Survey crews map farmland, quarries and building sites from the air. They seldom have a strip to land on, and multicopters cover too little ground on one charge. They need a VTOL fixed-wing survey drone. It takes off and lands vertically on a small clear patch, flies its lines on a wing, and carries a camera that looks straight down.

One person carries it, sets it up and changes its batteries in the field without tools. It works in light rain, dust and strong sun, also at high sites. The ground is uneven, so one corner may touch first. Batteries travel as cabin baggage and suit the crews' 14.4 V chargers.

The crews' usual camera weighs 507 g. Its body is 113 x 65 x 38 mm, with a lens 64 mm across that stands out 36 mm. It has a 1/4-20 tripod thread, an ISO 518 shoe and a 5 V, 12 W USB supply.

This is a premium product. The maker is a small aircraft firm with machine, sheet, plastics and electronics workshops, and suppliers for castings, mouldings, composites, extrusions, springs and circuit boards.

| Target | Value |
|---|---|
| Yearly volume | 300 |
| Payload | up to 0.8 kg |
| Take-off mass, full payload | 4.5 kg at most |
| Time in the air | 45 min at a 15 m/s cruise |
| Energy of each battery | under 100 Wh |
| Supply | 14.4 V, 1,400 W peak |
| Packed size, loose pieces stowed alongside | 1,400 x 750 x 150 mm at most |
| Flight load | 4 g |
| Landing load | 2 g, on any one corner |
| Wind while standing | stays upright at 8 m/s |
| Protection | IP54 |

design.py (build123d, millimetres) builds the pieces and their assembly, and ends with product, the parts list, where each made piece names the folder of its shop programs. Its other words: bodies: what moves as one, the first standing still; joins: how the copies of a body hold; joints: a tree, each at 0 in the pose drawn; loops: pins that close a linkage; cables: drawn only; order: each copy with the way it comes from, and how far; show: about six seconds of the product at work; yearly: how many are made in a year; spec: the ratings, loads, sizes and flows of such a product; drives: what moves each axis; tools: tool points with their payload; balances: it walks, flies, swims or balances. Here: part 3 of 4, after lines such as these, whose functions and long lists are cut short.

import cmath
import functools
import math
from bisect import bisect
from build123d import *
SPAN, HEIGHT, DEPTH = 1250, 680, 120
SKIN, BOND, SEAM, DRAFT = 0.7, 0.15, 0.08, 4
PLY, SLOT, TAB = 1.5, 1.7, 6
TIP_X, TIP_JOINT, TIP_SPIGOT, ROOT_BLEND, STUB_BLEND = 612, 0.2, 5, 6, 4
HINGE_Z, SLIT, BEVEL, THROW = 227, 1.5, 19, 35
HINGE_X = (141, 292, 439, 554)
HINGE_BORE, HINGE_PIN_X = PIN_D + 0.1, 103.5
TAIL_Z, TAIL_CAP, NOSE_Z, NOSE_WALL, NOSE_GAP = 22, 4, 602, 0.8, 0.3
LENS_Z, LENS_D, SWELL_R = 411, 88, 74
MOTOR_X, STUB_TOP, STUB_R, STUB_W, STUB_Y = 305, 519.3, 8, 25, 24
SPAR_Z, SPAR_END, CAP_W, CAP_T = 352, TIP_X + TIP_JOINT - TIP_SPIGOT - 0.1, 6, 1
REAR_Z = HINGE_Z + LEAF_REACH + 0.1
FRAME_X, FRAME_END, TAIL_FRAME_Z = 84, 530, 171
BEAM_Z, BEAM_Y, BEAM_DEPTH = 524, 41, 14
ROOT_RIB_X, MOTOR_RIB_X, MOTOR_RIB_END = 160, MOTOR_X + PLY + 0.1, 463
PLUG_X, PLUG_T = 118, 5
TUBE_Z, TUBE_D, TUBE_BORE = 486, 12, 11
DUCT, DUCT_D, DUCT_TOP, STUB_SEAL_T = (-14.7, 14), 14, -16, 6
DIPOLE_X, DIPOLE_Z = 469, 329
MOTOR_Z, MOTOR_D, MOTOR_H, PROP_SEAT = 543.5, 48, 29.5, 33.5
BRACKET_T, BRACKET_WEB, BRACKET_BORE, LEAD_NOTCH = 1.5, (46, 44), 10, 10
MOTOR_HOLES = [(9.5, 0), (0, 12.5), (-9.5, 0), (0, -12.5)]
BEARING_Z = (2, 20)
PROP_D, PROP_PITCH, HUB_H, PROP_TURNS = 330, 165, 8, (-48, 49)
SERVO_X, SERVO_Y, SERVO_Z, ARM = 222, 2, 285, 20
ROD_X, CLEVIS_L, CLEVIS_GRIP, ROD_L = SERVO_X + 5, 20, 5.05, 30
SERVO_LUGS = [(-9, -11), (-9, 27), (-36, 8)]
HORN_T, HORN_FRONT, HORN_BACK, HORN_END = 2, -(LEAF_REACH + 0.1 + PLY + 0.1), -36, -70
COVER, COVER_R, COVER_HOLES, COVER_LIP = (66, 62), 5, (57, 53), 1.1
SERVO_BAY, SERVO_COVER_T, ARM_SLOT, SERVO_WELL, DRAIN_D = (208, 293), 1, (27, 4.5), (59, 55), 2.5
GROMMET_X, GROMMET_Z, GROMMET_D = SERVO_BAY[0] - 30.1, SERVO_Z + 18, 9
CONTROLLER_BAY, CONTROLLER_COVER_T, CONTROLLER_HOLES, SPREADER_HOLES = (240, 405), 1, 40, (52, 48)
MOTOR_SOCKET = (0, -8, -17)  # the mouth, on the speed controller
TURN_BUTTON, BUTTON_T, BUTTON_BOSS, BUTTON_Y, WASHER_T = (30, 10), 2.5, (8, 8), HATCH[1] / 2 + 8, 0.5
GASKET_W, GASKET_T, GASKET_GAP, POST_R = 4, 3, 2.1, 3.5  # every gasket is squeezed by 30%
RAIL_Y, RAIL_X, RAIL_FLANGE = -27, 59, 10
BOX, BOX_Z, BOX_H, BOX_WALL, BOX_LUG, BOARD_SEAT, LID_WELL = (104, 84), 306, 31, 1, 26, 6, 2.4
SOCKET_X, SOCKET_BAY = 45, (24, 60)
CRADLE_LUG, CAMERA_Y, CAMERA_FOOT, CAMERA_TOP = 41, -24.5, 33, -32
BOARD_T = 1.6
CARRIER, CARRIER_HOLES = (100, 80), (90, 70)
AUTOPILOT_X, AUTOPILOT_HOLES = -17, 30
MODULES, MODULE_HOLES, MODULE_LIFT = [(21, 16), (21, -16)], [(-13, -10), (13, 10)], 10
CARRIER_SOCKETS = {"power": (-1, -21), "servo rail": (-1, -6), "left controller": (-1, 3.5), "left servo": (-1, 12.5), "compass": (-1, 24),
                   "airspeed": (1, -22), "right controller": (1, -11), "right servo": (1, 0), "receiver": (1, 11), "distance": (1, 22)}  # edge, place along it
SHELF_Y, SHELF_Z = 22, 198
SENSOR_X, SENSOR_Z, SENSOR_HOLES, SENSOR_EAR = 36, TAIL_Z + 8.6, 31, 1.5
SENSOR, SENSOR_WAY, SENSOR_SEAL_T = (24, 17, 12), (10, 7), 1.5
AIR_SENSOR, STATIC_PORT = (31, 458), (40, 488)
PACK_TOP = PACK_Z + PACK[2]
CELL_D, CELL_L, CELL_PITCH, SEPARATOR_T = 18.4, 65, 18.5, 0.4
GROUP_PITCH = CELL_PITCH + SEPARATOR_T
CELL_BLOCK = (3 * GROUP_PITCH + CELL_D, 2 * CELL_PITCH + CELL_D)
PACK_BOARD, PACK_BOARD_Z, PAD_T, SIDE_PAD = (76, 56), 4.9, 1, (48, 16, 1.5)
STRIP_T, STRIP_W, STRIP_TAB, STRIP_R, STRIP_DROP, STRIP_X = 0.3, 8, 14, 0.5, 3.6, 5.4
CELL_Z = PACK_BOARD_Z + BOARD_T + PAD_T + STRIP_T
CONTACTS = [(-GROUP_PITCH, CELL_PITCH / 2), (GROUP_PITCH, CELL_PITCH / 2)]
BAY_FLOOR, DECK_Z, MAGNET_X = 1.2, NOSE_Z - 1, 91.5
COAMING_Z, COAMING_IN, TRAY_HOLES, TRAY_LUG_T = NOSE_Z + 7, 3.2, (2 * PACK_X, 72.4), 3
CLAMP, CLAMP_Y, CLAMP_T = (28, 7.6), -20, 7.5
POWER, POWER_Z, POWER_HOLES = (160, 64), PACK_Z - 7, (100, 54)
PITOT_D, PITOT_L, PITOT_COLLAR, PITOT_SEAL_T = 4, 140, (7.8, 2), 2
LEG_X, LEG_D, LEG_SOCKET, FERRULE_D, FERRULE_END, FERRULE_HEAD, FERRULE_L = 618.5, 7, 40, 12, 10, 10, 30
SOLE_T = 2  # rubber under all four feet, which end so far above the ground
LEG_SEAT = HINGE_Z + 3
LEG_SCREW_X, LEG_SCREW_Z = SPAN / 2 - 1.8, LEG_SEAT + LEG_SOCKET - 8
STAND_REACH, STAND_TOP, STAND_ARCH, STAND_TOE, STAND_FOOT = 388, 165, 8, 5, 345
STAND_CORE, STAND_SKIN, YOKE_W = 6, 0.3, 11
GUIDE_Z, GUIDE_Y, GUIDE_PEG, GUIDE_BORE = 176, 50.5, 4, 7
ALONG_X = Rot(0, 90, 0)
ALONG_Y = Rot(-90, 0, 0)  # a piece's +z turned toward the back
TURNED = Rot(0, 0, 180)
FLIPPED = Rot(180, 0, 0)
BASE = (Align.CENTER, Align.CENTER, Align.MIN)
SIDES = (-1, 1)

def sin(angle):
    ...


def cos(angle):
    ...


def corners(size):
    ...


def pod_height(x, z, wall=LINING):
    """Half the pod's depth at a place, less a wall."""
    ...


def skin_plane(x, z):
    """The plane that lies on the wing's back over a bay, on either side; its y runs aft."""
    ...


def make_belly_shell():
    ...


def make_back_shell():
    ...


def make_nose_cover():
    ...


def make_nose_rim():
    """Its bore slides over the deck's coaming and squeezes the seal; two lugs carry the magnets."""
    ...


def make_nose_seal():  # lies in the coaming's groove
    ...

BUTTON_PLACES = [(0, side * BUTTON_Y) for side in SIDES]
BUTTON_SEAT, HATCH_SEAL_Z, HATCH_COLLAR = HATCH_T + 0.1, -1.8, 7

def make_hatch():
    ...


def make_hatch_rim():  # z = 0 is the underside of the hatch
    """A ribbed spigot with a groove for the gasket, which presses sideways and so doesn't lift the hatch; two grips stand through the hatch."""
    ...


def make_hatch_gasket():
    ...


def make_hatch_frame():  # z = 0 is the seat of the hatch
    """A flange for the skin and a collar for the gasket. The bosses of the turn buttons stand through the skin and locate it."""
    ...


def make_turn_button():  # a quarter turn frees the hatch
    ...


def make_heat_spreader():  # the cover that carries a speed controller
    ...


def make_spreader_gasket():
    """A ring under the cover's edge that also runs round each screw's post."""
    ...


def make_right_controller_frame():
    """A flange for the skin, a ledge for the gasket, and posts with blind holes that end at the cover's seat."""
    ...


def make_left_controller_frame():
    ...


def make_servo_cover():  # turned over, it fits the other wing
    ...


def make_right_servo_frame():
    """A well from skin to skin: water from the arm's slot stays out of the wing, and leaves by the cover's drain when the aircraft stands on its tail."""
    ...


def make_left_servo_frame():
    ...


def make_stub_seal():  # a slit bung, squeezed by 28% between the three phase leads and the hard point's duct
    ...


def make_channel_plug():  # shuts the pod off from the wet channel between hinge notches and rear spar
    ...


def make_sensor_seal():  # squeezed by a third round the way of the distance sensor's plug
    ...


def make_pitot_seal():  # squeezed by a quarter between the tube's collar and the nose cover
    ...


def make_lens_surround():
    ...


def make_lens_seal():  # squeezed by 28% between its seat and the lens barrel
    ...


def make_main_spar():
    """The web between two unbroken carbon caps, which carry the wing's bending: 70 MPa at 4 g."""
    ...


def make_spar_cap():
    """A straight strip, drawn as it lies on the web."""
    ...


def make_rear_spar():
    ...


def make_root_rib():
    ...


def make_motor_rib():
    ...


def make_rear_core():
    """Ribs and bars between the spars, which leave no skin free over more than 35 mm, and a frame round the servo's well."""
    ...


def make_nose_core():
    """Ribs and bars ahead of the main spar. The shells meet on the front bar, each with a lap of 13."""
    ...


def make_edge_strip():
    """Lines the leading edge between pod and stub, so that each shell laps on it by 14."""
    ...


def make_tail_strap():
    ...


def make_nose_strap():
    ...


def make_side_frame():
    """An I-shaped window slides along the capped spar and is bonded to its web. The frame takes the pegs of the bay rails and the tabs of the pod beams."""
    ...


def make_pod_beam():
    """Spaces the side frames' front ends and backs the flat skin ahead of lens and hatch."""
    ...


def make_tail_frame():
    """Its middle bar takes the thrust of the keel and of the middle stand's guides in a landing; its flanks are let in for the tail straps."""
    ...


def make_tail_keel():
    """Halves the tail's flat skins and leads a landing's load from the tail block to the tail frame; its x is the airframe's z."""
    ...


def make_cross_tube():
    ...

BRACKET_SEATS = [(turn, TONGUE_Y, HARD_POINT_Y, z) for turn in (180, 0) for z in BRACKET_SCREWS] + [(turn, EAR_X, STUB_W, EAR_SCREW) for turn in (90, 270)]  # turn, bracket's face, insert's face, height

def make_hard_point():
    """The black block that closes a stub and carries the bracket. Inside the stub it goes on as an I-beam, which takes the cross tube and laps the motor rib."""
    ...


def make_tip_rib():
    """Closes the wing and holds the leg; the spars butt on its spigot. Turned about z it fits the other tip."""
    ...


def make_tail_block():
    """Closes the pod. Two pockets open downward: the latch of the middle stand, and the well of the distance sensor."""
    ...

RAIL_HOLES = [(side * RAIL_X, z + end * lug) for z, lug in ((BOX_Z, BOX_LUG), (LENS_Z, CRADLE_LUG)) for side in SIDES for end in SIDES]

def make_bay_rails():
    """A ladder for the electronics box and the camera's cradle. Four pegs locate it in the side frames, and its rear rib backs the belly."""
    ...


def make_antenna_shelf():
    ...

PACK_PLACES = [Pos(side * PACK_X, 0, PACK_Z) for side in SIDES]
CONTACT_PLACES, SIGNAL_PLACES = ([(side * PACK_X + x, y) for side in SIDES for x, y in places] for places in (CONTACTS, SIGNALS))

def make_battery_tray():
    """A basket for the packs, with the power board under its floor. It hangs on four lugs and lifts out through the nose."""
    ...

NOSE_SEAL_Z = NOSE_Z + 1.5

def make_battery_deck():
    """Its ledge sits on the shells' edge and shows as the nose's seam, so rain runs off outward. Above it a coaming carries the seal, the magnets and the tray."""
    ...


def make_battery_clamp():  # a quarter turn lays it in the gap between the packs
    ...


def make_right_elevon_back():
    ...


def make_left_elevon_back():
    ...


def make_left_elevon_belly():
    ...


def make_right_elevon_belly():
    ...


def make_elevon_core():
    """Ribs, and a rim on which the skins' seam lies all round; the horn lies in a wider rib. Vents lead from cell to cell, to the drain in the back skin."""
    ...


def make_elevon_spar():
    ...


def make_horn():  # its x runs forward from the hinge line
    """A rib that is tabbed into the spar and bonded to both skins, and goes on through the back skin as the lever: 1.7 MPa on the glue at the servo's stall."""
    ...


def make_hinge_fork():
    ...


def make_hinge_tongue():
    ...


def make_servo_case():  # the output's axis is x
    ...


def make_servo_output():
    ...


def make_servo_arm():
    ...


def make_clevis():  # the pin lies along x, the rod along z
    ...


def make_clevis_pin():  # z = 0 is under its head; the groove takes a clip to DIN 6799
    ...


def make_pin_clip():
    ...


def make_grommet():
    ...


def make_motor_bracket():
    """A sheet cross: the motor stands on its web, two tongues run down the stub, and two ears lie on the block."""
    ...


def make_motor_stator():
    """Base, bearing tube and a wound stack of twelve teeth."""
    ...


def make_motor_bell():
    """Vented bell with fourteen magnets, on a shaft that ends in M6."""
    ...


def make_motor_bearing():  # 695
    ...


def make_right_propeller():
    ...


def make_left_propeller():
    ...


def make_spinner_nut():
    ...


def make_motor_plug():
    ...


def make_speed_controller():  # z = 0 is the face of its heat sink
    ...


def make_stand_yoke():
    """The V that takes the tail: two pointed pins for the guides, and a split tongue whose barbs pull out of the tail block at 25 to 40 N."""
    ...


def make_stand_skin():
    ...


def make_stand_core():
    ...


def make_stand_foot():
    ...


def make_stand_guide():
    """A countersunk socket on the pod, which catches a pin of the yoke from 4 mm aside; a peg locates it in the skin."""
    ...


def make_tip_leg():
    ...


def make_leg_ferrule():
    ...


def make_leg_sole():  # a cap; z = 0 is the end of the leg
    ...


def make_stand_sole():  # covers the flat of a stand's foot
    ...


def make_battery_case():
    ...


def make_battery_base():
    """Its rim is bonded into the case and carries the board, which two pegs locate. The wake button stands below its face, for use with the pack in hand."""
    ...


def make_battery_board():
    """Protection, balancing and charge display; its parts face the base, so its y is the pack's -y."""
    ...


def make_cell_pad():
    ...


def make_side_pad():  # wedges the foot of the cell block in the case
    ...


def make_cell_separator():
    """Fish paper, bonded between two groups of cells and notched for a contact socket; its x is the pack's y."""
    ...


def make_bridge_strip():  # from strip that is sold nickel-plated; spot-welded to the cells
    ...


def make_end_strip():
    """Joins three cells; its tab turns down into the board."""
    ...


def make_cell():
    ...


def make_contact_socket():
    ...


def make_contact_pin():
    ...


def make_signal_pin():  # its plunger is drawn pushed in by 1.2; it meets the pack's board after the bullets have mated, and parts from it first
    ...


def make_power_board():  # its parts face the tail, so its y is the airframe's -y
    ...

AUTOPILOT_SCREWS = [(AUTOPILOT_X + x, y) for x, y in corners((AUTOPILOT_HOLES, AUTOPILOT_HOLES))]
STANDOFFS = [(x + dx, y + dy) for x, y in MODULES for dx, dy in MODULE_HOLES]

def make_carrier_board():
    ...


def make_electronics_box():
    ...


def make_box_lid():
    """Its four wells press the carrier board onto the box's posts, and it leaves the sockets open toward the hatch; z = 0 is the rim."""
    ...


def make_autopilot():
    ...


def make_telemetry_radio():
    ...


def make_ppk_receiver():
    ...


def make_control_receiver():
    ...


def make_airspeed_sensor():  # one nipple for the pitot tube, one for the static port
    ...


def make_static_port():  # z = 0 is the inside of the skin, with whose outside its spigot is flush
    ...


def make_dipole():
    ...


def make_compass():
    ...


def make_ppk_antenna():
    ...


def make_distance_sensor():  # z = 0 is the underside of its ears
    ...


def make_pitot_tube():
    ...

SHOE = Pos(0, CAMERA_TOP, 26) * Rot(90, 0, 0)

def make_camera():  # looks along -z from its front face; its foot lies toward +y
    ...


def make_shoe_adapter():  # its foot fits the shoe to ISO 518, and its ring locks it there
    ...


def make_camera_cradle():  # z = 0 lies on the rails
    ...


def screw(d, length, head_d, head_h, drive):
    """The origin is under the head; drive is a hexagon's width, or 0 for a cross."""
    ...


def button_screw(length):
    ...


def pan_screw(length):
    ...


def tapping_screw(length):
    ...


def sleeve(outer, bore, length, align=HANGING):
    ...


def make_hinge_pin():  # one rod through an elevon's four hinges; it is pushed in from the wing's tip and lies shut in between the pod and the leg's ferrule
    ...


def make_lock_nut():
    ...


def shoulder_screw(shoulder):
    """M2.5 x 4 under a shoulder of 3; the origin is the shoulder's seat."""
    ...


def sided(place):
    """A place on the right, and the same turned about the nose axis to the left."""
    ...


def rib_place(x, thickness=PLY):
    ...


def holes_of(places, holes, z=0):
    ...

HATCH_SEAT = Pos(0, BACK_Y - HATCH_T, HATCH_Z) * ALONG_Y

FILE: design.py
BUTTONS = holes_of([HATCH_SEAT], BUTTON_PLACES, BUTTON_SEAT)
CLAMP_PLACE = Pos(0, CLAMP_Y, PACK_TOP)
SERVO_SEATS = [skin_plane(side * SERVO_BAY[0], SERVO_BAY[1]).offset(-SERVO_COVER_T).location for side in SIDES]
CONTROLLER_SEATS = [skin_plane(side * CONTROLLER_BAY[0], CONTROLLER_BAY[1]).offset(-CONTROLLER_COVER_T).location for side in SIDES]
MOTORS = [Pos(side * MOTOR_X, 0, MOTOR_Z) for side in SIDES]
MOUNTS = sided(MOTORS[1])
ROTORS = [motor * Rot(0, 0, turn) for motor, turn in zip(MOTORS, PROP_TURNS)]
HINGES = [Pos(side * x, 0, HINGE_Z) for side in SIDES for x in HINGE_X]
SERVOS = [Pos(side * SERVO_X, SERVO_Y, SERVO_Z) for side in SIDES]
OUTPUTS = [SERVOS[0] * Rot(0, 180, 0), SERVOS[1]]
ROD_SPAN = math.hypot(SERVO_Y, SERVO_Z - HINGE_Z)
RODS = [Pos(side * ROD_X, ARM, HINGE_Z) * Rot(-math.degrees(math.atan2(SERVO_Y, SERVO_Z - HINGE_Z)), 0, 0) for side in SIDES]
ROD_ENDS = [place for rod in RODS for place in (rod, rod * Pos(0, 0, ROD_SPAN) * FLIPPED)]
CLEVIS_PINS = [end * Pos(-2.5, 0, 0) * ALONG_X for end in ROD_ENDS]
BOX_PLACE = Pos(0, RAIL_Y, BOX_Z) * ALONG_Y
CARRIER_PLACE = BOX_PLACE * Pos(0, 0, BOARD_SEAT)
CRADLE_PLACE = Pos(0, RAIL_Y, LENS_Z) * ALONG_Y
CAMERA_PLACE = Pos(0, CAMERA_Y, LENS_Z) * ALONG_Y
POWER_PLACE = Pos(0, 0, POWER_Z) * FLIPPED
STAND = Plane.YZ.location
STAND_HALVES = [place * Pos(0, 0, -STAND_CORE / 2) for place in sided(STAND)]
SENSOR_PLACE = Pos(SENSOR_X, 0, SENSOR_Z)
CELL_PLACES = [Pos((i - 1.5) * GROUP_PITCH, j * CELL_PITCH, CELL_Z + CELL_L * (i % 2)) * Rot(180 * (i % 2), 0, 0) for i in range(4) for j in (-1, 0, 1)]
BRIDGE_PLACES = [Pos(0, 0, CELL_Z - STRIP_T), Pos(-GROUP_PITCH, 0, CELL_Z + CELL_L), Pos(GROUP_PITCH, 0, CELL_Z + CELL_L)]
SEPARATOR_PLACES = [Pos(i * GROUP_PITCH - SEPARATOR_T / 2, 0, CELL_Z + 0.2) * Plane.YZ.location for i in (-1, 0, 1)]
SIDE_PAD_PLACES = [Rot(0, 0, 90 * k) * Pos(0, -CELL_BLOCK[1 - k % 2] / 2, CELL_Z + SIDE_PAD[1] / 2 + 1) * Plane.XZ.location for k in range(4)]


def bracket_faces(outside):
    """The places of a bracket's screws, or of their inserts: two on the belly, two on the back, left and right."""
    return [motor * Rot(0, 0, turn) * Pos(0, reach + BRACKET_T if outside else face, z) * ALONG_Y for motor in MOTORS for turn, reach, face, z in BRACKET_SEATS]


def in_packs(places):
    return [pack * place for pack in PACK_PLACES for place in places]


def copies(piece, places):
    return [place * piece for place in places]


if __name__ == "__main__":
    small_insert, insert, magnet = sleeve(3.5, 2.5, 4), sleeve(4, 3, 6), sleeve(6, 0, 3, BASE)
    wave_washer = sleeve(7, 3.2, WASHER_T, BASE)
    assembly = Compound(children=[
        TURNED * make_belly_shell(),  # Belly shell-1
        Location() * make_back_shell(),  # Back shell-1
        Location() * make_nose_cover(),  # Nose cover-1
        Location() * make_nose_rim(),  # Nose rim-1
        Pos(0, 0, NOSE_SEAL_Z) * make_nose_seal(),  # Nose seal-1
        *copies(magnet, [Pos(side * MAGNET_X, 0, z) for z in (COAMING_Z - 3, COAMING_Z) for side in SIDES]),  # Magnet
        TURNED * make_lens_surround(),  # Lens surround-1
        Pos(0, -53, LENS_Z) * ALONG_Y * make_lens_seal(),  # Lens seal-1
        Pos(0, 0, SPAR_Z - PLY / 2) * make_main_spar(),  # Main spar-1
        *copies(make_spar_cap(), sided(Location())),  # Spar cap
        Pos(0, 0, REAR_Z) * make_rear_spar(),  # Rear spar-1
        *copies(make_rear_core(), sided(Location())),  # Rear core
        *copies(make_nose_core(), sided(Location())),  # Nose core
        *copies(make_edge_strip(), sided(Location())),  # Edge strip
        *copies(make_channel_plug(), sided(rib_place(PLUG_X + PLUG_T / 2, PLUG_T))),  # Channel plug
        *copies(make_tail_strap(), sided(Location())),  # Tail strap
        *copies(make_nose_strap(), sided(Location())),  # Nose strap
        *copies(make_pod_beam(), sided(Pos(0, 0, BEAM_Z - PLY / 2))),  # Pod beam
        rib_place(0) * make_tail_keel(),  # Tail keel-1
        Pos(0, 0, TAIL_FRAME_Z) * make_tail_frame(),  # Tail frame-1
        *copies(make_side_frame(), [rib_place(side * FRAME_X) for side in SIDES]),  # Side frame
        *copies(make_root_rib(), [rib_place(side * ROOT_RIB_X) for side in SIDES]),  # Root rib
        *copies(make_motor_rib(), [rib_place(side * MOTOR_RIB_X) for side in SIDES]),  # Motor rib
        *copies(make_tip_rib(), sided(Location())),  # Tip rib
        Pos(0, 0, TUBE_Z) * ALONG_X * make_cross_tube(),  # Cross tube-1
        *copies(make_hard_point(), MOUNTS),  # Hard point
        *copies(insert, bracket_faces(False)),  # Stub insert
        *copies(make_stub_seal(), holes_of(MOUNTS, [DUCT], DUCT_TOP - STUB_SEAL_T - 1)),  # Stub seal
        Location() * make_tail_block(),  # Tail block-1
        Location() * make_bay_rails(),  # Bay rails-1
        *copies(insert, [Pos(x, RAIL_Y, z) * ALONG_Y for x, z in RAIL_HOLES]),  # Rail insert
        Location() * make_antenna_shelf(),  # Antenna shelf-1
        Location() * make_battery_tray(),  # Battery tray-1
        Location() * make_battery_deck(),  # Battery deck-1
        *copies(small_insert, holes_of([Location()], corners(TRAY_HOLES), COAMING_Z)),  # Deck insert
        *copies(pan_screw(8), holes_of([Location()], corners(TRAY_HOLES), COAMING_Z + TRAY_LUG_T)),  # Tray screw
        HATCH_SEAT * make_hatch_frame(),  # Hatch frame-1
        *copies(small_insert, BUTTONS),  # Hatch insert
        HATCH_SEAT * make_hatch_rim(),  # Hatch rim-1
        HATCH_SEAT * Pos(0, 0, HATCH_SEAL_Z - GASKET_W) * make_hatch_gasket(),  # Hatch gasket-1
        HATCH_SEAT * make_hatch(),  # Hatch-1
        *copies(make_turn_button(), BUTTONS),  # Turn button
        *copies(wave_washer, [CLAMP_PLACE * Pos(0, 0, CLAMP_T), *(place * Pos(0, 0, BUTTON_T) for place in BUTTONS)]),  # Wave washer
        *copies(shoulder_screw(BUTTON_T + WASHER_T), BUTTONS),  # Hatch screw
        *copies(make_motor_bracket(), MOUNTS),  # Motor bracket
        *copies(button_screw(8), bracket_faces(True)),  # Bracket screw
        *copies(make_motor_stator(), MOTORS),  # Motor stator
        *copies(make_motor_bearing(), [motor * Pos(0, 0, z) for motor in MOTORS for z in BEARING_Z]),  # Motor bearing
        *copies(make_motor_bell(), ROTORS),  # Motor bell
        *copies(screw(3, 6, 5.5, 3, 2.5), [place * FLIPPED for place in holes_of(MOTORS, MOTOR_HOLES, -BRACKET_T)]),  # Motor screw
        ROTORS[0] * Pos(0, 0, PROP_SEAT) * make_left_propeller(),  # Left propeller-1
        ROTORS[1] * Pos(0, 0, PROP_SEAT) * make_right_propeller(),  # Right propeller-1
        *copies(make_spinner_nut(), [rotor * Pos(0, 0, PROP_SEAT + HUB_H) for rotor in ROTORS]),  # Spinner nut
        Location() * make_left_controller_frame(),  # Left controller frame-1
        Location() * make_right_controller_frame(),  # Right controller frame-1
        *copies(make_spreader_gasket(), [seat * Pos(0, 0, -GASKET_T) for seat in CONTROLLER_SEATS]),  # Spreader gasket
        *copies(make_heat_spreader(), CONTROLLER_SEATS),  # Heat spreader
        *copies(make_speed_controller(), CONTROLLER_SEATS),  # Speed controller
        *copies(make_motor_plug(), [seat * Pos(MOTOR_SOCKET) * ALONG_Y for seat in CONTROLLER_SEATS]),  # Motor plug
        *copies(pan_screw(5), holes_of(CONTROLLER_SEATS, [(side * CONTROLLER_HOLES / 2, 0) for side in SIDES], CONTROLLER_COVER_T)),  # Controller screw
        Location() * make_left_servo_frame(),  # Left servo frame-1

        Location() * make_right_servo_frame(),  # Right servo frame-1
        *copies(make_grommet(), [Pos(side * GROMMET_X, SERVO_Y, GROMMET_Z) * ALONG_X for side in SIDES]),  # Grommet
        *copies(make_servo_cover(), [SERVO_SEATS[0] * Pos(0, 0, SERVO_COVER_T) * Rot(0, 180, 0), SERVO_SEATS[1]]),  # Servo cover
        *copies(small_insert, holes_of(SERVO_SEATS, corners(COVER_HOLES)) + holes_of(CONTROLLER_SEATS, corners(SPREADER_HOLES))),  # Cover insert
        *copies(pan_screw(5), holes_of(SERVO_SEATS, corners(COVER_HOLES), SERVO_COVER_T) + holes_of(CONTROLLER_SEATS, corners(SPREADER_HOLES), CONTROLLER_COVER_T)),  # Cover screw
        *copies(make_servo_case(), [SERVOS[0] * TURNED, SERVOS[1]]),  # Servo case
        *copies(make_servo_output(), OUTPUTS),  # Servo output
        *copies(make_servo_arm(), OUTPUTS),  # Servo arm
        *copies(button_screw(6), [output * Pos(6, 0, 0) * ALONG_X for output in OUTPUTS]),  # Arm screw
        *copies(tapping_screw(9.5), [Pos(side * (SERVO_X + x), SERVO_Y + 1, SERVO_Z + z) * ALONG_Y for side in SIDES for x, z in SERVO_LUGS]),  # Servo screw
        *copies(sleeve(2.5, 0, ROD_L), [rod * Pos(0, 0, (ROD_SPAN + ROD_L) / 2) for rod in RODS]),  # Pushrod
        *copies(make_lock_nut(), [end * Pos(0, 0, CLEVIS_L) for end in ROD_ENDS]),  # Lock nut
        *copies(make_clevis(), ROD_ENDS),  # Clevis
        *copies(make_clevis_pin(), CLEVIS_PINS),  # Clevis pin
        *copies(make_pin_clip(), [pin * Pos(0, 0, CLEVIS_GRIP + 0.025) for pin in CLEVIS_PINS]),  # Pin clip
        TURNED * make_left_elevon_belly(),  # Left elevon belly-1
        Location() * make_left_elevon_back(),  # Left elevon back-1
        TURNED * make_right_elevon_belly(),  # Right elevon belly-1
        Location() * make_right_elevon_back(),  # Right elevon back-1
        *copies(make_elevon_core(), sided(Location())),  # Elevon core
        *copies(make_elevon_spar(), sided(Pos(0, 0, HINGE_Z + HORN_FRONT + 0.1))),  # Elevon spar
        *copies(make_horn(), [Pos(0, 0, HINGE_Z) * rib_place(side * ROD_X, HORN_T) for side in SIDES]),  # Horn
        *copies(make_hinge_fork(), HINGES),  # Hinge fork
        *copies(make_hinge_tongue(), [hinge * FLIPPED for hinge in HINGES]),  # Hinge tongue
        *copies(make_hinge_pin(), sided(Pos(HINGE_PIN_X, 0, HINGE_Z) * ALONG_X)),  # Hinge pin
        *copies(make_tip_leg(), sided(Pos(LEG_X, 0, 0))),  # Tip leg
        *copies(make_leg_ferrule(), sided(Pos(LEG_X, 0, LEG_SEAT) * FLIPPED)),  # Leg ferrule
        *copies(make_leg_sole(), sided(Pos(LEG_X, 0, SOLE_T))),  # Leg sole
        *copies(tapping_screw(13), sided(Pos(LEG_SCREW_X, 0, LEG_SCREW_Z) * ALONG_X)),  # Leg screw
        *copies(make_stand_guide(), sided(Pos(0, 0, GUIDE_Z))),  # Stand guide
        STAND * make_stand_yoke(),  # Stand yoke-1
        *copies(make_stand_core(), STAND_HALVES),  # Stand core
        *copies(make_stand_foot(), STAND_HALVES),  # Stand foot
        *copies(make_stand_sole(), sided(Pos(0, (STAND_FOOT + 20 + STAND_REACH) / 2, SOLE_T))),  # Stand sole
        *copies(make_stand_skin(), sided(STAND * Pos(0, 0, STAND_CORE / 2))),  # Stand skin
        POWER_PLACE * make_power_board(),  # Power board-1
        *copies(make_contact_pin(), [Pos(x, y, POWER_Z) for x, y in CONTACT_PLACES]),  # Contact pin
        *copies(make_signal_pin(), [Pos(x, y, POWER_Z) for x, y in SIGNAL_PLACES]),  # Signal pin
        *copies(small_insert, holes_of([POWER_PLACE], corners(POWER_HOLES))),  # Power insert
        *copies(pan_screw(6), holes_of([POWER_PLACE], corners(POWER_HOLES), BOARD_T)),  # Power screw
        *copies(make_battery_case(), PACK_PLACES),  # Battery case
        *copies(make_battery_base(), PACK_PLACES),  # Battery base
        *copies(make_battery_board(), in_packs([Pos(0, 0, PACK_BOARD_Z + BOARD_T) * FLIPPED])),  # Battery board
        *copies(make_contact_socket(), holes_of(PACK_PLACES, CONTACTS, PACK_BOARD_Z + BOARD_T)),  # Contact socket
        *copies(sleeve(7, 5.8, 12, BASE), holes_of(PACK_PLACES, CONTACTS, PACK_BOARD_Z + BOARD_T)),  # Socket sleeve
        *copies(make_cell(), in_packs(CELL_PLACES)),  # Cell
        *copies(make_bridge_strip(), in_packs(BRIDGE_PLACES)),  # Bridge strip
        *copies(make_end_strip(), in_packs(sided(Pos(1.5 * GROUP_PITCH, 0, CELL_Z - STRIP_T)))),  # End strip
        *copies(make_cell_pad(), in_packs([Pos(0, 0, PACK_BOARD_Z + BOARD_T), Pos(0, 0, CELL_Z + CELL_L + STRIP_T)])),  # Cell pad
        *copies(make_cell_separator(), in_packs(SEPARATOR_PLACES)),  # Cell separator
        *copies(make_side_pad(), in_packs(SIDE_PAD_PLACES)),  # Side pad
        CLAMP_PLACE * make_battery_clamp(),  # Battery clamp-1
        CLAMP_PLACE * small_insert,  # Clamp insert-1
        CLAMP_PLACE * shoulder_screw(CLAMP_T + WASHER_T),  # Clamp screw-1
        BOX_PLACE * make_electronics_box(),  # Electronics box-1
        BOX_PLACE * Pos(0, 0, BOX_H) * make_box_lid(),  # Box lid-1
        *copies(small_insert, holes_of([CARRIER_PLACE], corners(CARRIER_HOLES))),  # Box insert
        *copies(pan_screw(8), holes_of([CARRIER_PLACE], corners(CARRIER_HOLES), BOARD_T + LID_WELL)),  # Lid screw
        CARRIER_PLACE * make_carrier_board(),  # Carrier board-1
        CARRIER_PLACE * Pos(AUTOPILOT_X, 0, BOARD_T) * make_autopilot(),  # Autopilot-1
        *copies(pan_screw(6), [place * FLIPPED for place in holes_of([CARRIER_PLACE], AUTOPILOT_SCREWS)]),  # Autopilot screw
        *copies(sleeve(4.2, 3, MODULE_LIFT, BASE), holes_of([CARRIER_PLACE], STANDOFFS)),  # Standoff
        CARRIER_PLACE * Pos(*MODULES[0], MODULE_LIFT) * make_ppk_receiver(),  # PPK receiver-1
        CARRIER_PLACE * Pos(*MODULES[1], MODULE_LIFT) * make_telemetry_radio(),  # Telemetry radio-1
        *copies(button_screw(6), holes_of([CARRIER_PLACE], STANDOFFS, MODULE_LIFT + BOARD_T)),  # Module screw
        *copies(button_screw(8), [Pos(x, RAIL_Y + 2.5, z) * ALONG_Y for x, z in RAIL_HOLES]),  # Rail screw
        CRADLE_PLACE * make_camera_cradle(),  # Camera cradle-1
        CAMERA_PLACE * make_camera(),  # Camera-1
        CAMERA_PLACE * SHOE * make_shoe_adapter(),  # Shoe adapter-1
        Pos(0, CAMERA_Y + 19, LENS_Z - CAMERA_FOOT - 4) * FLIPPED * screw(6.35, 9.5, 11, 3.4, 4),  # Tripod screw-1
        Pos(23, SHELF_Y, SHELF_Z) * ALONG_Y * make_ppk_antenna(),  # PPK antenna-1
        Pos(-26, SHELF_Y, SHELF_Z) * ALONG_Y * make_compass(),  # Compass-1
        *copies(make_dipole(), [TURNED * skin_plane(-side * DIPOLE_X, DIPOLE_Z).offset(-SKIN).location * FLIPPED for side in SIDES]),  # Dipole
        Pos(0, 0, REAR_Z + PLY) * make_control_receiver(),  # Control receiver-1
        Pos(-PLY, *AIR_SENSOR) * rib_place(FRAME_X) * make_airspeed_sensor(),  # Airspeed sensor-1
        Pos(STATIC_PORT[0], pod_height(*STATIC_PORT, SKIN + 0.05), STATIC_PORT[1]) * ALONG_Y * FLIPPED * make_static_port(),  # Static port-1
        Pos(0, 0, HEIGHT) * make_pitot_tube(),  # Pitot tube-1
        Pos(0, 0, HEIGHT - NOSE_WALL - PITOT_SEAL_T) * make_pitot_seal(),  # Pitot seal-1
        SENSOR_PLACE * make_distance_sensor(),  # Distance sensor-1
        SENSOR_PLACE * Pos(0, 0, SENSOR[2] / 2) * make_sensor_seal(),  # Sensor seal-1
        *copies(tapping_screw(6.5), holes_of([SENSOR_PLACE * FLIPPED], [(side * SENSOR_HOLES / 2, 0) for side in SIDES])),  # Sensor screw
    ])


# ---------------------------------------------------------------- the product

ORANGE, WHITE, BLACK, GREY = "#e4521b paint", "white plastic", "black plastic", "dark grey plastic"
ANODISED = "black anodised"
LAMINATE = ("phenolic laminate", "#3b4034 plastic")
NYLON = ("PA12", GREY)
MADE = {
    **dict.fromkeys(["Belly shell", "Back shell", "Nose cover", "Tip rib", "Hatch", "Servo cover", "Left elevon belly", "Left elevon back", "Right elevon belly", "Right elevon back"], ("ABS", ORANGE)),
    **dict.fromkeys(["Main spar", "Rear spar", "Side frame", "Root rib", "Motor rib", "Elevon spar", "Horn", "Tail frame", "Tail keel", "Pod beam"], LAMINATE),
    **dict.fromkeys(["Nose rim", "Bay rails", "Antenna shelf", "Battery tray", "Battery deck", "Hatch frame", "Left servo frame", "Right servo frame", "Left controller frame", "Right controller frame",
                     "Electronics box", "Box lid", "Camera cradle", "Battery clamp", "Hatch rim", "Edge strip", "Tail strap", "Nose strap"], NYLON),
    **dict.fromkeys(["Lens surround", "Stand guide", "Hard point", "Turn button"], ("PA12", BLACK)),
    **dict.fromkeys(["Battery case", "Battery base"], ("ABS V0", BLACK)),
    **dict.fromkeys(["Hinge fork", "Hinge tongue"], ("PA6", "#f07a45 plastic")),
    **dict.fromkeys(["Lens seal", "Hatch gasket", "Spreader gasket", "Stub seal", "Pitot seal", "Nose seal", "Sensor seal", "Channel plug", "Cell pad", "Side pad"], ("foam", "black foam")),  # soft closed-cell EPDM sponge
    **dict.fromkeys(["Elevon core", "Rear core", "Nose core", "Stand core"], ("foam", "white foam")),  # rigid closed-cell foam
    **dict.fromkeys(["Stand yoke", "Stand foot"], ("PA12", WHITE)),
    **dict.fromkeys(["Power board", "Carrier board", "Battery board"], ("FR4", "#1f6b3a plastic")),
    **dict.fromkeys(["Bridge strip", "End strip"], ("steel DC01", "nickel")),
    "Tail block": ("PA12", ORANGE),
    "Cell separator": ("card", "#5d7f6b paint"),
    "Stand skin": ("ASA", WHITE),
    "Leg ferrule": ("PA6", WHITE),
    "Motor bracket": ("aluminium 5052-H32", ANODISED),
    "Heat spreader": ("aluminium 5052-H32", ORANGE),
}
STANDARD = {  # the screws of motors, brackets, servo arms, rails, boards, clamp and turn buttons carry a locking patch that these names leave out
    "Magnet": "MAGNET 6x3", "Standoff": "STANDOFF M3x10", "Pushrod": "ROD M2.5x30", "Lock nut": "ISO4032 M2.5",
    "Pin clip": "DIN6799 1.5", "Motor screw": "ISO4762 M3x6",
    "Rail screw": "ISO7380 M3x8", "Arm screw": "ISO7380 M3x6", "Module screw": "ISO7380 M3x6",
    "Servo screw": "TAPPING 2.2x9.5", "Sensor screw": "TAPPING 2.2x6.5", "Leg screw": "TAPPING 2.2x13",
    **dict.fromkeys(["Stub insert", "Rail insert"], "INSERT M3x6"),
    **dict.fromkeys(["Hatch insert", "Cover insert", "Power insert", "Box insert", "Deck insert", "Clamp insert"], "INSERT M2.5x4"),
    **dict.fromkeys(["Cover screw", "Controller screw"], "ISO7045 M2.5x5"),
    **dict.fromkeys(["Power screw", "Autopilot screw"], "ISO7045 M2.5x6"),
    **dict.fromkeys(["Lid screw", "Tray screw"], "ISO7045 M2.5x8"),
}
MOTOR = "brushless outrunner motor 4112, 750 rpm/V, 14.4 V 700 W"
SERVO = "waterproof digital wing servo 10 mm, IP67, steel gears, 6 V 2 A, 1.1 N m"


def thread(d, pitch, start, end, male=False):
    return {"male": male, "d": d, "pitch": pitch, "from": list(start), "to": list(end)}


def unit(name, grams, material, finish, threads=()):
    return {"bought": name, "grams": grams, "material": material, "finish": finish, **({"threads": list(threads)} if threads else {})}


STEEL, ALLOY = "stainless steel 304", "aluminium 6061-T6"
UNITS = {
    "Cell": unit("lithium-ion cell 18650 in a steel can, for welded tabs, 3.6 V 2.3 Ah", 45, "steel DC01", "nickel"),
    "Bracket screw": {"bought": "ISO7380 M3x8", "material": STEEL, "finish": "chrome"},
    "Motor stator": unit(MOTOR, 84, ALLOY, "#2b2b30 paint", [thread(3, 0.5, (x, y, 0), (x, y, 5.5)) for x, y in MOTOR_HOLES]),
    "Motor bearing": unit(MOTOR, 2.5, "bearing steel 100Cr6", "steel"),
    "Motor bell": unit(MOTOR, 61, ALLOY, ANODISED, [thread(6, 1, (0, 0, PROP_SEAT + HUB_H + 10), (0, 0, PROP_SEAT + HUB_H - 2), True)]),
    "Left propeller": unit("propeller 13 x 6.5 clockwise", 21, "PA6-GF30", BLACK),
    "Right propeller": unit("propeller 13 x 6.5 anticlockwise", 21, "PA6-GF30", BLACK),
    "Spinner nut": unit("self-locking spinner nut M6 with nylon insert", 6, ALLOY, ANODISED, [thread(6, 1, (0, 0, 0), (0, 0, 12))]),
    "Speed controller": unit("brushless speed controller 14.4 V 50 A with XT60 lead and MT60 motor socket", 34, ALLOY, ANODISED, [thread(2.5, 0.45, (side * CONTROLLER_HOLES / 2, 0, 0), (side * CONTROLLER_HOLES / 2, 0, -5)) for side in SIDES]),
    "Motor plug": unit("three-pole motor plug MT60, 60 A", 4, "PA6", "yellow plastic"),
    "Servo case": unit(SERVO, 25, ALLOY, "#a3252b paint"),
    "Servo output": unit(SERVO, 3, STEEL, "steel", [thread(3, 0.5, (4.5, 0, 0), (-2.5, 0, 0))]),
    "Servo arm": unit("servo arm 25 teeth, 20 mm", 1.2, ALLOY, "aluminium"),
    "Clevis": unit("steel clevis M2.5", 2.3, STEEL, "steel", [thread(2.5, 0.45, (0, 0, CLEVIS_L), (0, 0, 11))]),
    "Clevis pin": unit("headed clevis pin 2 x 5 with clip groove", 0.2, STEEL, "steel"),
    "Hinge pin": unit("carbon-fibre rod 2 x 508.5", 2.5, "carbon fibre", BLACK),
    "Tip leg": unit("carbon-fibre rod 7 x 268 with a cross hole of 2.4", 16, "carbon fibre", BLACK),
    "Leg sole": unit("rubber cap 10 x 12 for a rod of 7", 0.7, "rubber EPDM", "black rubber"),
    "Stand sole": unit("rubber strip 2 x 6 x 23", 0.3, "rubber EPDM", "black rubber"),
    "Spar cap": unit("pultruded carbon-fibre strip 6 x 1 x 1214", 11.3, "carbon fibre", BLACK),
    "Grommet": unit("split cable grommet, hole 9, groove 1.2, bore 3.8", 0.4, "rubber EPDM", "black rubber"),
    "Cross tube": unit("carbon-fibre tube 12 x 11 x 630", 18, "carbon fibre", BLACK),
    "Contact pin": unit("gold-plated bullet contact pin 4 mm, 60 A", 3, "brass C360", "gold"),
    "Contact socket": unit("gold-plated bullet contact socket 4 mm, 60 A", 1.8, "brass C360", "gold"),
    "Socket sleeve": unit("silicone insulating sleeve 5.8 x 7 x 12", 0.2, "silicone", "black rubber"),
    "Signal pin": unit("gold-plated spring-loaded contact pin 2 x 13", 0.3, "brass C360", "gold"),
    **{name: unit(f"shoulder screw 3 x {shoulder + WASHER_T:g}, M2.5", grams, STEEL, "steel", [thread(2.5, 0.45, (0, 0, 0), (0, 0, -4), True)])
       for name, shoulder, grams in (("Clamp screw", CLAMP_T, 1), ("Hatch screw", BUTTON_T, 0.7))},
    "Wave washer": unit("light wave spring washer 3.2 x 7, free height 1.2, 20 N at 0.5", 0.1, STEEL, "steel"),
    "Tripod screw": unit("camera screw 1/4-20 x 3/8", 4, STEEL, "steel", [thread(6.35, 1.27, (0, 0, 0), (0, 0, -9.5), True)]),
    "Camera": unit("full-frame compact camera 42 MP, 35 mm lens, USB 5 V 12 W, remote-release terminal, hot shoe", 507, ALLOY, "black paint", [thread(6.35, 1.27, (0, CAMERA_FOOT, 19), (0, CAMERA_FOOT - 7, 19))]),
    "Shoe adapter": unit("hot-shoe clamp ISO 518 with locking ring and sync socket", 7, "ABS", BLACK),
    "Autopilot": unit("autopilot module with damped gyroscopes, accelerometers and barometer, 5 V 2.5 W", 35, ALLOY, ANODISED, [thread(2.5, 0.45, (x, y, 0), (x, y, 6)) for x, y in corners((AUTOPILOT_HOLES, AUTOPILOT_HOLES))]),
    "PPK receiver": unit("multi-band GNSS receiver module 3.3 V 0.5 W", 8, "FR4", "#1d4f8f paint"),
    "Telemetry radio": unit("telemetry radio module 2.4 GHz, 5 V 1 W", 9, "FR4", "#1d4f8f paint"),
    "Control receiver": unit("radio control receiver 2.4 GHz, 5 V 0.3 W", 4, "ABS", BLACK),
    "Dipole": unit("self-adhesive dipole antenna 2.4 GHz", 2, "FR4", BLACK),
    "PPK antenna": unit("multi-band GNSS patch antenna 44 mm", 36, "ABS", WHITE),
    "Compass": unit("GNSS and compass module 5 V 0.3 W", 17, "FR4", "#b9a27c plastic"),
    "Airspeed sensor": unit("air-data module, differential and static pressure, 5 V 0.1 W", 4, "ABS", BLACK),
    "Static port": unit("flush static port with nipple for hose of 2 bore", 0.3, ALLOY, "aluminium"),
    "Pitot tube": unit("pitot tube 4 x 140 with shoulder and collar", 5, ALLOY, "aluminium"),
    "Distance sensor": unit("infrared distance sensor 8 m, 5 V 0.4 W", 6, "ABS", BLACK),
}
UP, DOWN, LEFT, RIGHT, BACK, FRONT = [0, 0, 1], [0, 0, -1], [-1, 0, 0], [1, 0, 0], [0, 1, 0], [0, -1, 0]
HANDS = [(1, "left", -1), (2, "right", 1)]  # number of the copy, word, sign of x


def some(piece, count, n=1):
    """The n-th lot of so many copies."""
    return [f"{piece}-{count * (n - 1) + k + 1}" for k in range(count)]


def pairs(*pieces):
    return [copy for piece in pieces for copy in some(piece, 2)]


def joined(firsts, seconds, how):
    firsts, seconds = ([names] if isinstance(names, str) else names for names in (firsts, seconds))
    return [[a, b, how] for a in firsts for b in seconds]


def put(names, way=None, travel=30, **more):
    return {"put": [names] if isinstance(names, str) else names, **({"from": list(way), "travel": travel} if way else {}), **more}


def built(name, stages, way, travel):
    return [{"group": name, "steps": stages}, put("@" + name, way, travel)]


def with_inserts(name, inserts, way):
    return [put(name), put(inserts, way, 10)]


def all_round(names):
    """The six screws or inserts of a motor bracket, each from its side."""
    return [put(names[:2], FRONT, 12), put(names[2:4], BACK, 12), put(names[4], LEFT, 12), put(names[5], RIGHT, 12)]


def normal(place):
    return [round(v, 5) for v in Plane(place).z_dir]


SHELLS = ["Belly shell-1", "Back shell-1"]
TURNERS = {  # body: the piece that a hand turns, its wave washer, its place
    "clamp": ("Battery clamp-1", "Wave washer-1", CLAMP_PLACE),
    "front button": ("Turn button-1", "Wave washer-2", BUTTONS[0]),
    "rear button": ("Turn button-2", "Wave washer-3", BUTTONS[1]),
}
BODIES, LOOPS, DRIVES = {"frame": ["Belly shell-1"], **{body: [piece] for body, (piece, _, _) in TURNERS.items()}}, [], []
JOINTS = [{"name": f"{body} turn", "type": "hinge", "on": "frame", "moves": body, "at": list(place.position), "axis": normal(place), "holds_by": [washer, piece]} for body, (piece, washer, place) in TURNERS.items()]
JOINS = [
    [*SHELLS, "glue"],
    *joined(["Rear spar-1", "Tail frame-1", "Tail keel-1", "Tail block-1", "Battery deck-1",
             *pairs("Side frame", "Root rib", "Motor rib", "Tip rib", "Hard point", "Rear core", "Nose core", "Edge strip", "Tail strap", "Nose strap", "Channel plug")], SHELLS, "glue"),
    *([copy, shell, "glue"] for piece in ("Spar cap", "Pod beam", "Stand guide") for copy, shell in zip(pairs(piece), SHELLS)),
    *joined("Main spar-1", pairs("Spar cap", "Side frame", "Root rib", "Motor rib", "Tip rib"), "glue"), *joined(pairs("Pod beam"), pairs("Side frame"), "glue"),
    *joined("Rear spar-1", [*pairs("Side frame", "Tip rib", "Rear core", "Channel plug"), "Antenna shelf-1", "Control receiver-1", *some("Hinge fork", 8)], "glue"),
    *joined("Cross tube-1", pairs("Side frame", "Root rib", "Hard point"), "glue"), *joined("Bay rails-1", [*pairs("Side frame"), "Belly shell-1"], "glue"),
    *joined("Tail frame-1", ["Tail keel-1", *pairs("Tail strap")], "glue"), ["Tail keel-1", "Tail block-1", "glue"],
    *joined(["PPK antenna-1", "Compass-1"], "Antenna shelf-1", "glue"), *joined([*pairs("Dipole"), "Lens surround-1"], "Belly shell-1", "glue"),
    ["Airspeed sensor-1", "Side frame-2", "glue"], *joined(["Hatch frame-1", "Static port-1"], "Back shell-1", "glue"), *joined(["Hatch gasket-1", "Hatch-1"], "Hatch rim-1", "glue"),
    ["Lens seal-1", "Lens surround-1", "glue"], ["Nose rim-1", "Nose cover-1", "glue"], ["Sensor seal-1", "Distance sensor-1", "glue"], ["Shoe adapter-1", "Camera-1", "clamp"],
    *joined(["Battery tray-1", "Pitot seal-1"], "Pitot tube-1", "glue"), *joined([*some("Magnet", 2), "Nose seal-1"], "Battery deck-1", "glue"), *joined(some("Magnet", 2, 2), "Nose rim-1", "glue"),
    ["Magnet-3", "Magnet-1", "magnet"], ["Magnet-4", "Magnet-2", "magnet"],
    *joined(pairs("Hatch insert"), "Hatch frame-1", "press"), *joined(some("Rail insert", 8), "Bay rails-1", "press"),
    *joined([*some("Power insert", 4), "Clamp insert-1"], "Battery tray-1", "press"), *joined(some("Deck insert", 4), "Battery deck-1", "press"), *joined(some("Box insert", 4), "Electronics box-1", "press"),
    *joined(some("Standoff", 4), "Carrier board-1", "press"), *joined(some("Contact pin", 4) + some("Signal pin", 4), "Power board-1", "solder"),
    *joined(pairs("Stand skin"), ["Stand yoke-1", *pairs("Stand core", "Stand foot")], "glue"), ["Stand yoke-1", "Tail block-1", "snap"],
]
ELEVON_STEPS, SERVO_STEPS, DRIVE_STEPS, PACK_STEPS = [], [], [], []

for n, hand, side in HANDS:
    Hand, outward = hand.capitalize(), [side, 0, 0]
    skins, tongues = [f"{Hand} elevon belly-1", f"{Hand} elevon back-1"], some("Hinge tongue", 4, n)
    clevises, pins, clips, nuts = (some(piece, 2, n) for piece in ("Clevis", "Clevis pin", "Pin clip", "Lock nut"))
    cells, bridges, ends, pads = some("Cell", 12, n), some("Bridge strip", 3, n), some("End strip", 2, n), some("Cell pad", 2, n)
    separators, side_pads, bracket_screws = some("Cell separator", 3, n), some("Side pad", 4, n), some("Bracket screw", 6, n)
    servo_way, controller_way, rod_way = normal(SERVO_SEATS[n - 1]), normal(CONTROLLER_SEATS[n - 1]), normal(RODS[n - 1])
    rod_back = [-v for v in rod_way]
    BODIES |= {
        f"{hand} rotor": [f"Motor bell-{n}", f"{Hand} propeller-1", f"Spinner nut-{n}"],
        f"{hand} arm": [f"Servo output-{n}", f"Servo arm-{n}", f"Arm screw-{n}"],
        f"{hand} rod": [f"Pushrod-{n}", *clevises, *pins, *clips, *nuts],
        f"{hand} flap": [*skins, f"Elevon core-{n}", f"Elevon spar-{n}", f"Horn-{n}", *tongues],
    }
    JOINTS += [  # arm and horn are equally long, so pushrod and elevon follow the servo through its range
        {"name": f"{hand} propeller", "type": "hinge", "on": "frame", "moves": f"{hand} rotor", "at": [side * MOTOR_X, 0, MOTOR_Z + MOTOR_H / 2], "axis": UP},
        {"name": f"{hand} servo", "type": "hinge", "on": "frame", "moves": f"{hand} arm", "at": [side * SERVO_X, SERVO_Y, SERVO_Z], "axis": RIGHT, "range": [-THROW, THROW]},
        {"name": f"{hand} pushrod", "type": "hinge", "on": f"{hand} arm", "moves": f"{hand} rod", "at": [side * ROD_X, SERVO_Y + ARM, SERVO_Z], "axis": RIGHT},
        {"name": f"{hand} elevon", "type": "hinge", "on": "frame", "moves": f"{hand} flap", "at": [side * HINGE_X[1], 0, HINGE_Z], "axis": RIGHT},
    ]
    LOOPS += [{"between": [f"{hand} rod", f"{hand} flap"], "at": [side * ROD_X, ARM, HINGE_Z], "axis": RIGHT}]
    DRIVES += [
        {"joint": f"{hand} propeller", "by": [f"Motor stator-{n}", f"Motor bell-{n}"], "rated": 0.45, "peak": 0.62, "speed": 54000},
        {"joint": f"{hand} servo", "by": [f"Servo case-{n}", f"Servo output-{n}"], "rated": 0.6, "peak": 1.1, "speed": 500},
    ]
    JOINS += [
        [f"Hard point-{n}", f"Motor rib-{n}", "glue"], *joined([*some("Stub insert", 6, n), f"Stub seal-{n}"], f"Hard point-{n}", "press"), [f"Motor plug-{n}", f"Speed controller-{n}", "press"],
        *joined(f"{Hand} servo frame-1", SHELLS, "glue"), [f"{Hand} controller frame-1", "Back shell-1", "glue"], [f"Spreader gasket-{n}", f"Heat spreader-{n}", "glue"],
        *joined(some("Cover insert", 4, n), f"{Hand} servo frame-1", "press"), *joined(some("Cover insert", 4, n + 2), f"{Hand} controller frame-1", "press"),
        [*skins, "glue"], *joined([f"Elevon core-{n}", f"Elevon spar-{n}", f"Horn-{n}"], skins, "glue"), *joined([*tongues, f"Horn-{n}"], f"Elevon spar-{n}", "glue"), [f"Horn-{n}", f"Elevon core-{n}", "glue"],
        *joined([f"Leg ferrule-{n}", f"Leg sole-{n}"], f"Tip leg-{n}", "glue"), [f"Stand sole-{n}", f"Stand foot-{n}", "glue"],
        *(join for k, paper in enumerate(separators) for join in joined(cells[3 * k:3 * k + 6], paper, "glue")), *([pad, cells[k], "glue"] for pad, k in zip(side_pads, (3, 10, 5, 1))),
        *joined(cells[:3], ends[0], "weld"), *joined(cells[9:], ends[1], "weld"),
        *joined(cells[3:9], bridges[0], "weld"), *joined(cells[:6], bridges[1], "weld"), *joined(cells[6:], bridges[2], "weld"),
        *joined([*ends, *some("Contact socket", 2, n)], f"Battery board-{n}", "solder"), [pads[0], bridges[0], "glue"], [pads[1], bridges[1], "glue"],
        *joined([f"Battery base-{n}", *(cells[k] for k in (0, 2, 9, 11))], f"Battery case-{n}", "glue"), *([tube, socket, "press"] for tube, socket in zip(some("Socket sleeve", 2, n), some("Contact socket", 2, n))),
    ]
    ELEVON_STEPS += [
        *built(f"{hand} elevon", [
            put(skins[0]), *built(f"{hand} hinge spar", [put(f"Elevon spar-{n}"), put(tongues, UP, 15), put(f"Horn-{n}", DOWN, 20)], BACK, 20),
            put(f"Elevon core-{n}", BACK, 35), put(skins[1], BACK, 35)], DOWN, 230),
        put(f"Hinge pin-{n}", outward, TIP_X - HINGE_PIN_X + 20),
        *built(f"{hand} leg", [put(f"Tip leg-{n}"), put(f"Leg ferrule-{n}", UP, 80), put(f"Leg sole-{n}", DOWN, 20)], DOWN, 60), put(f"Leg screw-{n}", outward, 15),
    ]
    SERVO_STEPS += [
        *built(f"{hand} servo unit", [put([f"Servo case-{n}", f"Servo output-{n}"]), put(f"Servo arm-{n}", outward, 10), put(f"Arm screw-{n}", outward, 10)], BACK, 40),
        put(some("Servo screw", 3, n), BACK), put(f"Servo cover-{n}", servo_way), put(some("Cover screw", 4, n), servo_way),
        *built(f"{hand} linkage", [put(f"Pushrod-{n}"), put(nuts[0], rod_back, 12), put(nuts[1], rod_way, 12), put(clevises[0], rod_back, 12), put(clevises[1], rod_way, 12)], BACK, 20),
        put(pins, LEFT, 12), put(clips[0], rod_way, 5), put(clips[1], rod_back, 5),
    ]
    DRIVE_STEPS += [
        put(f"Stub seal-{n}", UP, 25),
        *built(f"{hand} motor", [put(f"Motor bracket-{n}"), put([f"Motor stator-{n}", f"Motor bell-{n}", *some("Motor bearing", 2, n)], UP), put(some("Motor screw", 4, n), DOWN, 90)], UP, 90),
        *all_round(bracket_screws),
        *built(f"{hand} controller", [
            put(f"Heat spreader-{n}"), put([f"Spreader gasket-{n}", f"Speed controller-{n}"], [-v for v in controller_way], 10), put(some("Controller screw", 2, n), controller_way),
            put(f"Motor plug-{n}", normal(CONTROLLER_SEATS[n - 1] * Rot(90, 0, 0)), 10)], controller_way, 40),
        put(some("Cover screw", 4, n + 2), controller_way),
    ]
    PACK_STEPS += built(f"{hand} battery", [
        put([bridges[0], *ends]), put(cells[::2], UP, 70), put(cells[1::2], UP, 70), put(separators, UP, 70), put(bridges[1:], UP, 10), put(pads[0], DOWN, 10), put(pads[1], UP, 10),
        *(put(pad, way, 10) for pad, way in zip(side_pads, (FRONT, RIGHT, BACK, LEFT))),
        *built(f"{hand} battery board", [put(f"Battery board-{n}"), put(some("Contact socket", 2, n), UP, 10), put(some("Socket sleeve", 2, n), UP, 15)], DOWN, 25),
        put(f"Battery case-{n}", UP, 85), put(f"Battery base-{n}", DOWN, 15)], UP, 170)

SKELETON_STEPS = [
    *with_inserts("Bay rails-1", some("Rail insert", 8), BACK), put("Side frame-1", LEFT, 10), put(pairs("Pod beam"), RIGHT, 10),
    *built("main spar", [put("Main spar-1"), put("Spar cap-1", FRONT, 10), put("Spar cap-2", BACK, 10)], RIGHT, 720),
    put("Side frame-2", RIGHT, 540), put(pairs("Root rib", "Motor rib"), UP, 10),
    *built("rear spar", [put("Rear spar-1"), put([*some("Hinge fork", 8), *pairs("Channel plug"), "Antenna shelf-1"], DOWN, 15), put("Control receiver-1", UP, 10), put(["PPK antenna-1", "Compass-1"], BACK, 15)], DOWN, 30),
    *(stage for n, hand, _ in HANDS for stage in built(f"{hand} hard point", [put(f"Hard point-{n}"), *all_round(some("Stub insert", 6, n))], UP, 40)),
    put("Cross tube-1", RIGHT, 650), put("Tip rib-1", LEFT, 20), put("Tip rib-2", RIGHT, 20), put("Airspeed sensor-1", LEFT, 15),
]
TAIL_STEPS = [put("Tail block-1"), put("Tail keel-1", UP, 10), put("Tail frame-1", UP, 10), put("Tail strap-1", LEFT, 10), put("Tail strap-2", RIGHT, 10)]
BACK_STEPS = [
    put("Back shell-1"), put("Static port-1", FRONT, 10), *built("hatch frame", with_inserts("Hatch frame-1", pairs("Hatch insert"), BACK), FRONT, 60),
    *(stage for n, hand, _ in HANDS for stage in built(f"{hand} controller frame", with_inserts(f"{hand.capitalize()} controller frame-1", some("Cover insert", 4, n + 2), normal(CONTROLLER_SEATS[n - 1])), FRONT, 30)),
    *(stage for n, hand, side in HANDS for stage in built(f"{hand} servo frame", [
        *with_inserts(f"{hand.capitalize()} servo frame-1", some("Cover insert", 4, n), normal(SERVO_SEATS[n - 1])), put(f"Grommet-{n}", [side, 0, 0], 8)], FRONT, 30)),
]
TRAY_STEPS = [
    *with_inserts("Battery tray-1", some("Power insert", 4), DOWN), put("Clamp insert-1", UP, 10), put("Pitot tube-1", UP, PITOT_L), put("Pitot seal-1", UP, 10),
    *built("power", [put("Power board-1"), put(some("Contact pin", 4) + some("Signal pin", 4), UP, 10)], DOWN, 30), put(some("Power screw", 4), DOWN, 12),
]
ELECTRONICS_STEPS = [
    *with_inserts("Electronics box-1", some("Box insert", 4), BACK),
    *built("carrier", [
        put("Carrier board-1"), put(some("Standoff", 4), FRONT, 12), put(["Autopilot-1", "PPK receiver-1", "Telemetry radio-1"], BACK, 15),
        put(some("Autopilot screw", 4), FRONT, 12), put(some("Module screw", 4), BACK, 12)], BACK, 40),
    put("Box lid-1", BACK, 35), put(some("Lid screw", 4), BACK, 40),
]
ORDER = [
    put("Belly shell-1"), put(["Lens surround-1", *pairs("Dipole", "Edge strip", "Nose strap")], BACK, 80), put("Lens seal-1", BACK, 70),
    *built("skeleton", SKELETON_STEPS, BACK, 70), put(pairs("Rear core", "Nose core"), BACK, 40), *built("tail", TAIL_STEPS, BACK, 50),
    *built("deck", [put("Battery deck-1"), put(some("Deck insert", 4) + some("Magnet", 2), UP, 12), put("Nose seal-1", UP, 10)], BACK, 70), *built("back", BACK_STEPS, BACK, 70),
    put("Stand guide-1", FRONT, 20), put("Stand guide-2", BACK, 20), *ELEVON_STEPS, *SERVO_STEPS, *DRIVE_STEPS,
    *built("sensor", [put("Distance sensor-1"), put("Sensor seal-1", UP, 10)], DOWN, 20), put(some("Sensor screw", 2), DOWN, 20),
    *built("battery bay", TRAY_STEPS, UP, 80), put(some("Tray screw", 4), UP, 12),
    *built("electronics", ELECTRONICS_STEPS, BACK, 90),
    *built("payload", [put("Camera cradle-1"), put("Camera-1", BACK, 75), put("Tripod screw-1", DOWN, 25), put("Shoe adapter-1", BACK, 20)], BACK, 120), put(some("Rail screw", 8), BACK, 90),
    *built("hatch", [put("Hatch rim-1"), put("Hatch-1", BACK, 10), put("Hatch gasket-1", FRONT, 10)], BACK, 15),
    put(pairs("Turn button"), BACK, 10), put(["Wave washer-2", "Wave washer-3"], BACK, 10), put(pairs("Hatch screw"), BACK, 12),
    *built("middle stand", [
        put("Stand skin-1"), put("Stand yoke-1", RIGHT, 20), put(some("Stand foot", 2), RIGHT, 20), put(some("Stand core", 2), RIGHT, 20), put("Stand skin-2", RIGHT, 20), put(some("Stand sole", 2), DOWN, 10)], DOWN, 170),
    *PACK_STEPS, put("Battery clamp-1", UP, 10), put("Wave washer-1", UP, 10), put("Clamp screw-1", UP, 15),
    *built("nose", [put("Nose cover-1"), *built("nose rim", [put("Nose rim-1"), put(some("Magnet", 2, 2), DOWN, 10)], DOWN, 20)], UP, 95),
    put(["Left propeller-1", "Right propeller-1"], UP), put(some("Spinner nut", 2), UP),
]


def cable(d, colour, *points):
    points = [Vector(p) for p in points]
    ways = [((b - p).normalized() if b != p else Vector()) + ((p - a).normalized() if a != p else Vector()) for a, p, b in zip([points[0], *points], points, [*points[1:], points[-1]])]
    return {"d": d, "finish": f"{colour} rubber", "through": [["frame", [round(v, 2) for v in p], [round(v, 3) for v in way.normalized()]] for p, way in zip(points, ways)]}


def three_cores(*points):
    """A flat lead of minus, plus and signal."""
    return [cable(1.2, colour, *((x, y + 1.2 * k, z) for x, y, z in points)) for k, colour in ((-1, "brown"), (0, "red"), (1, "orange"))]


def on_side(side, *points):
    return [(side * x, y, z) for x, y, z in points]


def carrier_socket(name):
    """The mouth of a socket on the carrier board, which faces the hatch, and the end of its plug."""
    side, along = CARRIER_SOCKETS[name]
    return [(side * SOCKET_X, RAIL_Y + BOARD_SEAT + BOARD_T + up, BOX_Z - along) for up in (2, 12)]


def service_loop(x, y, turn):
    """From a socket under the power board across the pod and back: the slack that lets the tray out of the nose."""
    top, z = POWER_Z - BOARD_T, POWER_Z - 28
    return [(x, y, top - 2), (x, y, z + 13), (x, y - 13, z), (x, -14, z), (x + turn / 2, -25, z), (x + turn, -14, z), (x + turn, 12, z - 1)]

def phase_lead(side, k):
    """From the motor's base through the duct, past the cross tube, to the plug on the speed controller."""
    across, along = 2.1 * cos(120 * k), 2.1 * sin(120 * k)
    duct = [(side * (MOTOR_X + DUCT[0] + across), side * (DUCT[1] + along), z) for z in (MOTOR_Z, STUB_TOP, TUBE_Z - 4)]
    plug = [(CONTROLLER_SEATS[side > 0] * Pos(MOTOR_SOCKET) * Pos(side * across, -out, along)).position for out in (22, 12)]
    return [*duct, (side * (283 + across), side * (3 + along), 462), (side * 260, along, 452 - across), *plug]


# Supply rails and their loads. A quarter turn of the clamp frees the packs, which switch off as they are drawn; the motors run only while the autopilot is armed.
#   Battery, 14.4 V 70 A, 96 A for seconds: two 4S3P packs of 35 A, each through its protection board, a 60 A fuse, two bullet contacts and an ideal diode on the power board
#     each pack's enable pin starts its precharge, and its data pin reports cells, current and temperature to the autopilot, which arms only with both packs on
#     left and right motor, 32 A in hover, 48 A peak: speed controller, fed by two 3.6 leads from an XT60 socket; three 3.6 phase leads with an MT60 plug; throttle lead from the carrier board
#   Servo rail, 6 V 5 A, from the power board by the servo rail cable to the carrier board
#     left and right servo, 2 A at stall, with their encoders inside: a three-core lead each from the carrier board
#   Avionics, 5 V 2 A, from the power board by the ten-core power cable, which also carries current, voltage, trigger, exposure and the packs' data
#     autopilot, telemetry radio, PPK receiver: plugged on the carrier board
#     compass, distance sensor, airspeed sensor, control receiver: a lead each from the carrier board
#   Payload, 5 V 2.4 A, from the power board by the camera's cable, which splits into its USB-C supply, its remote release and the hot shoe's sync lead
# Every lead ends in a keyed plug, of which only the motors' is drawn; all but the motor, servo and receiver leads are one round cable; the white 3.5 are hoses of 2 bore
CAMERA_FORK = (66, 14, 462)
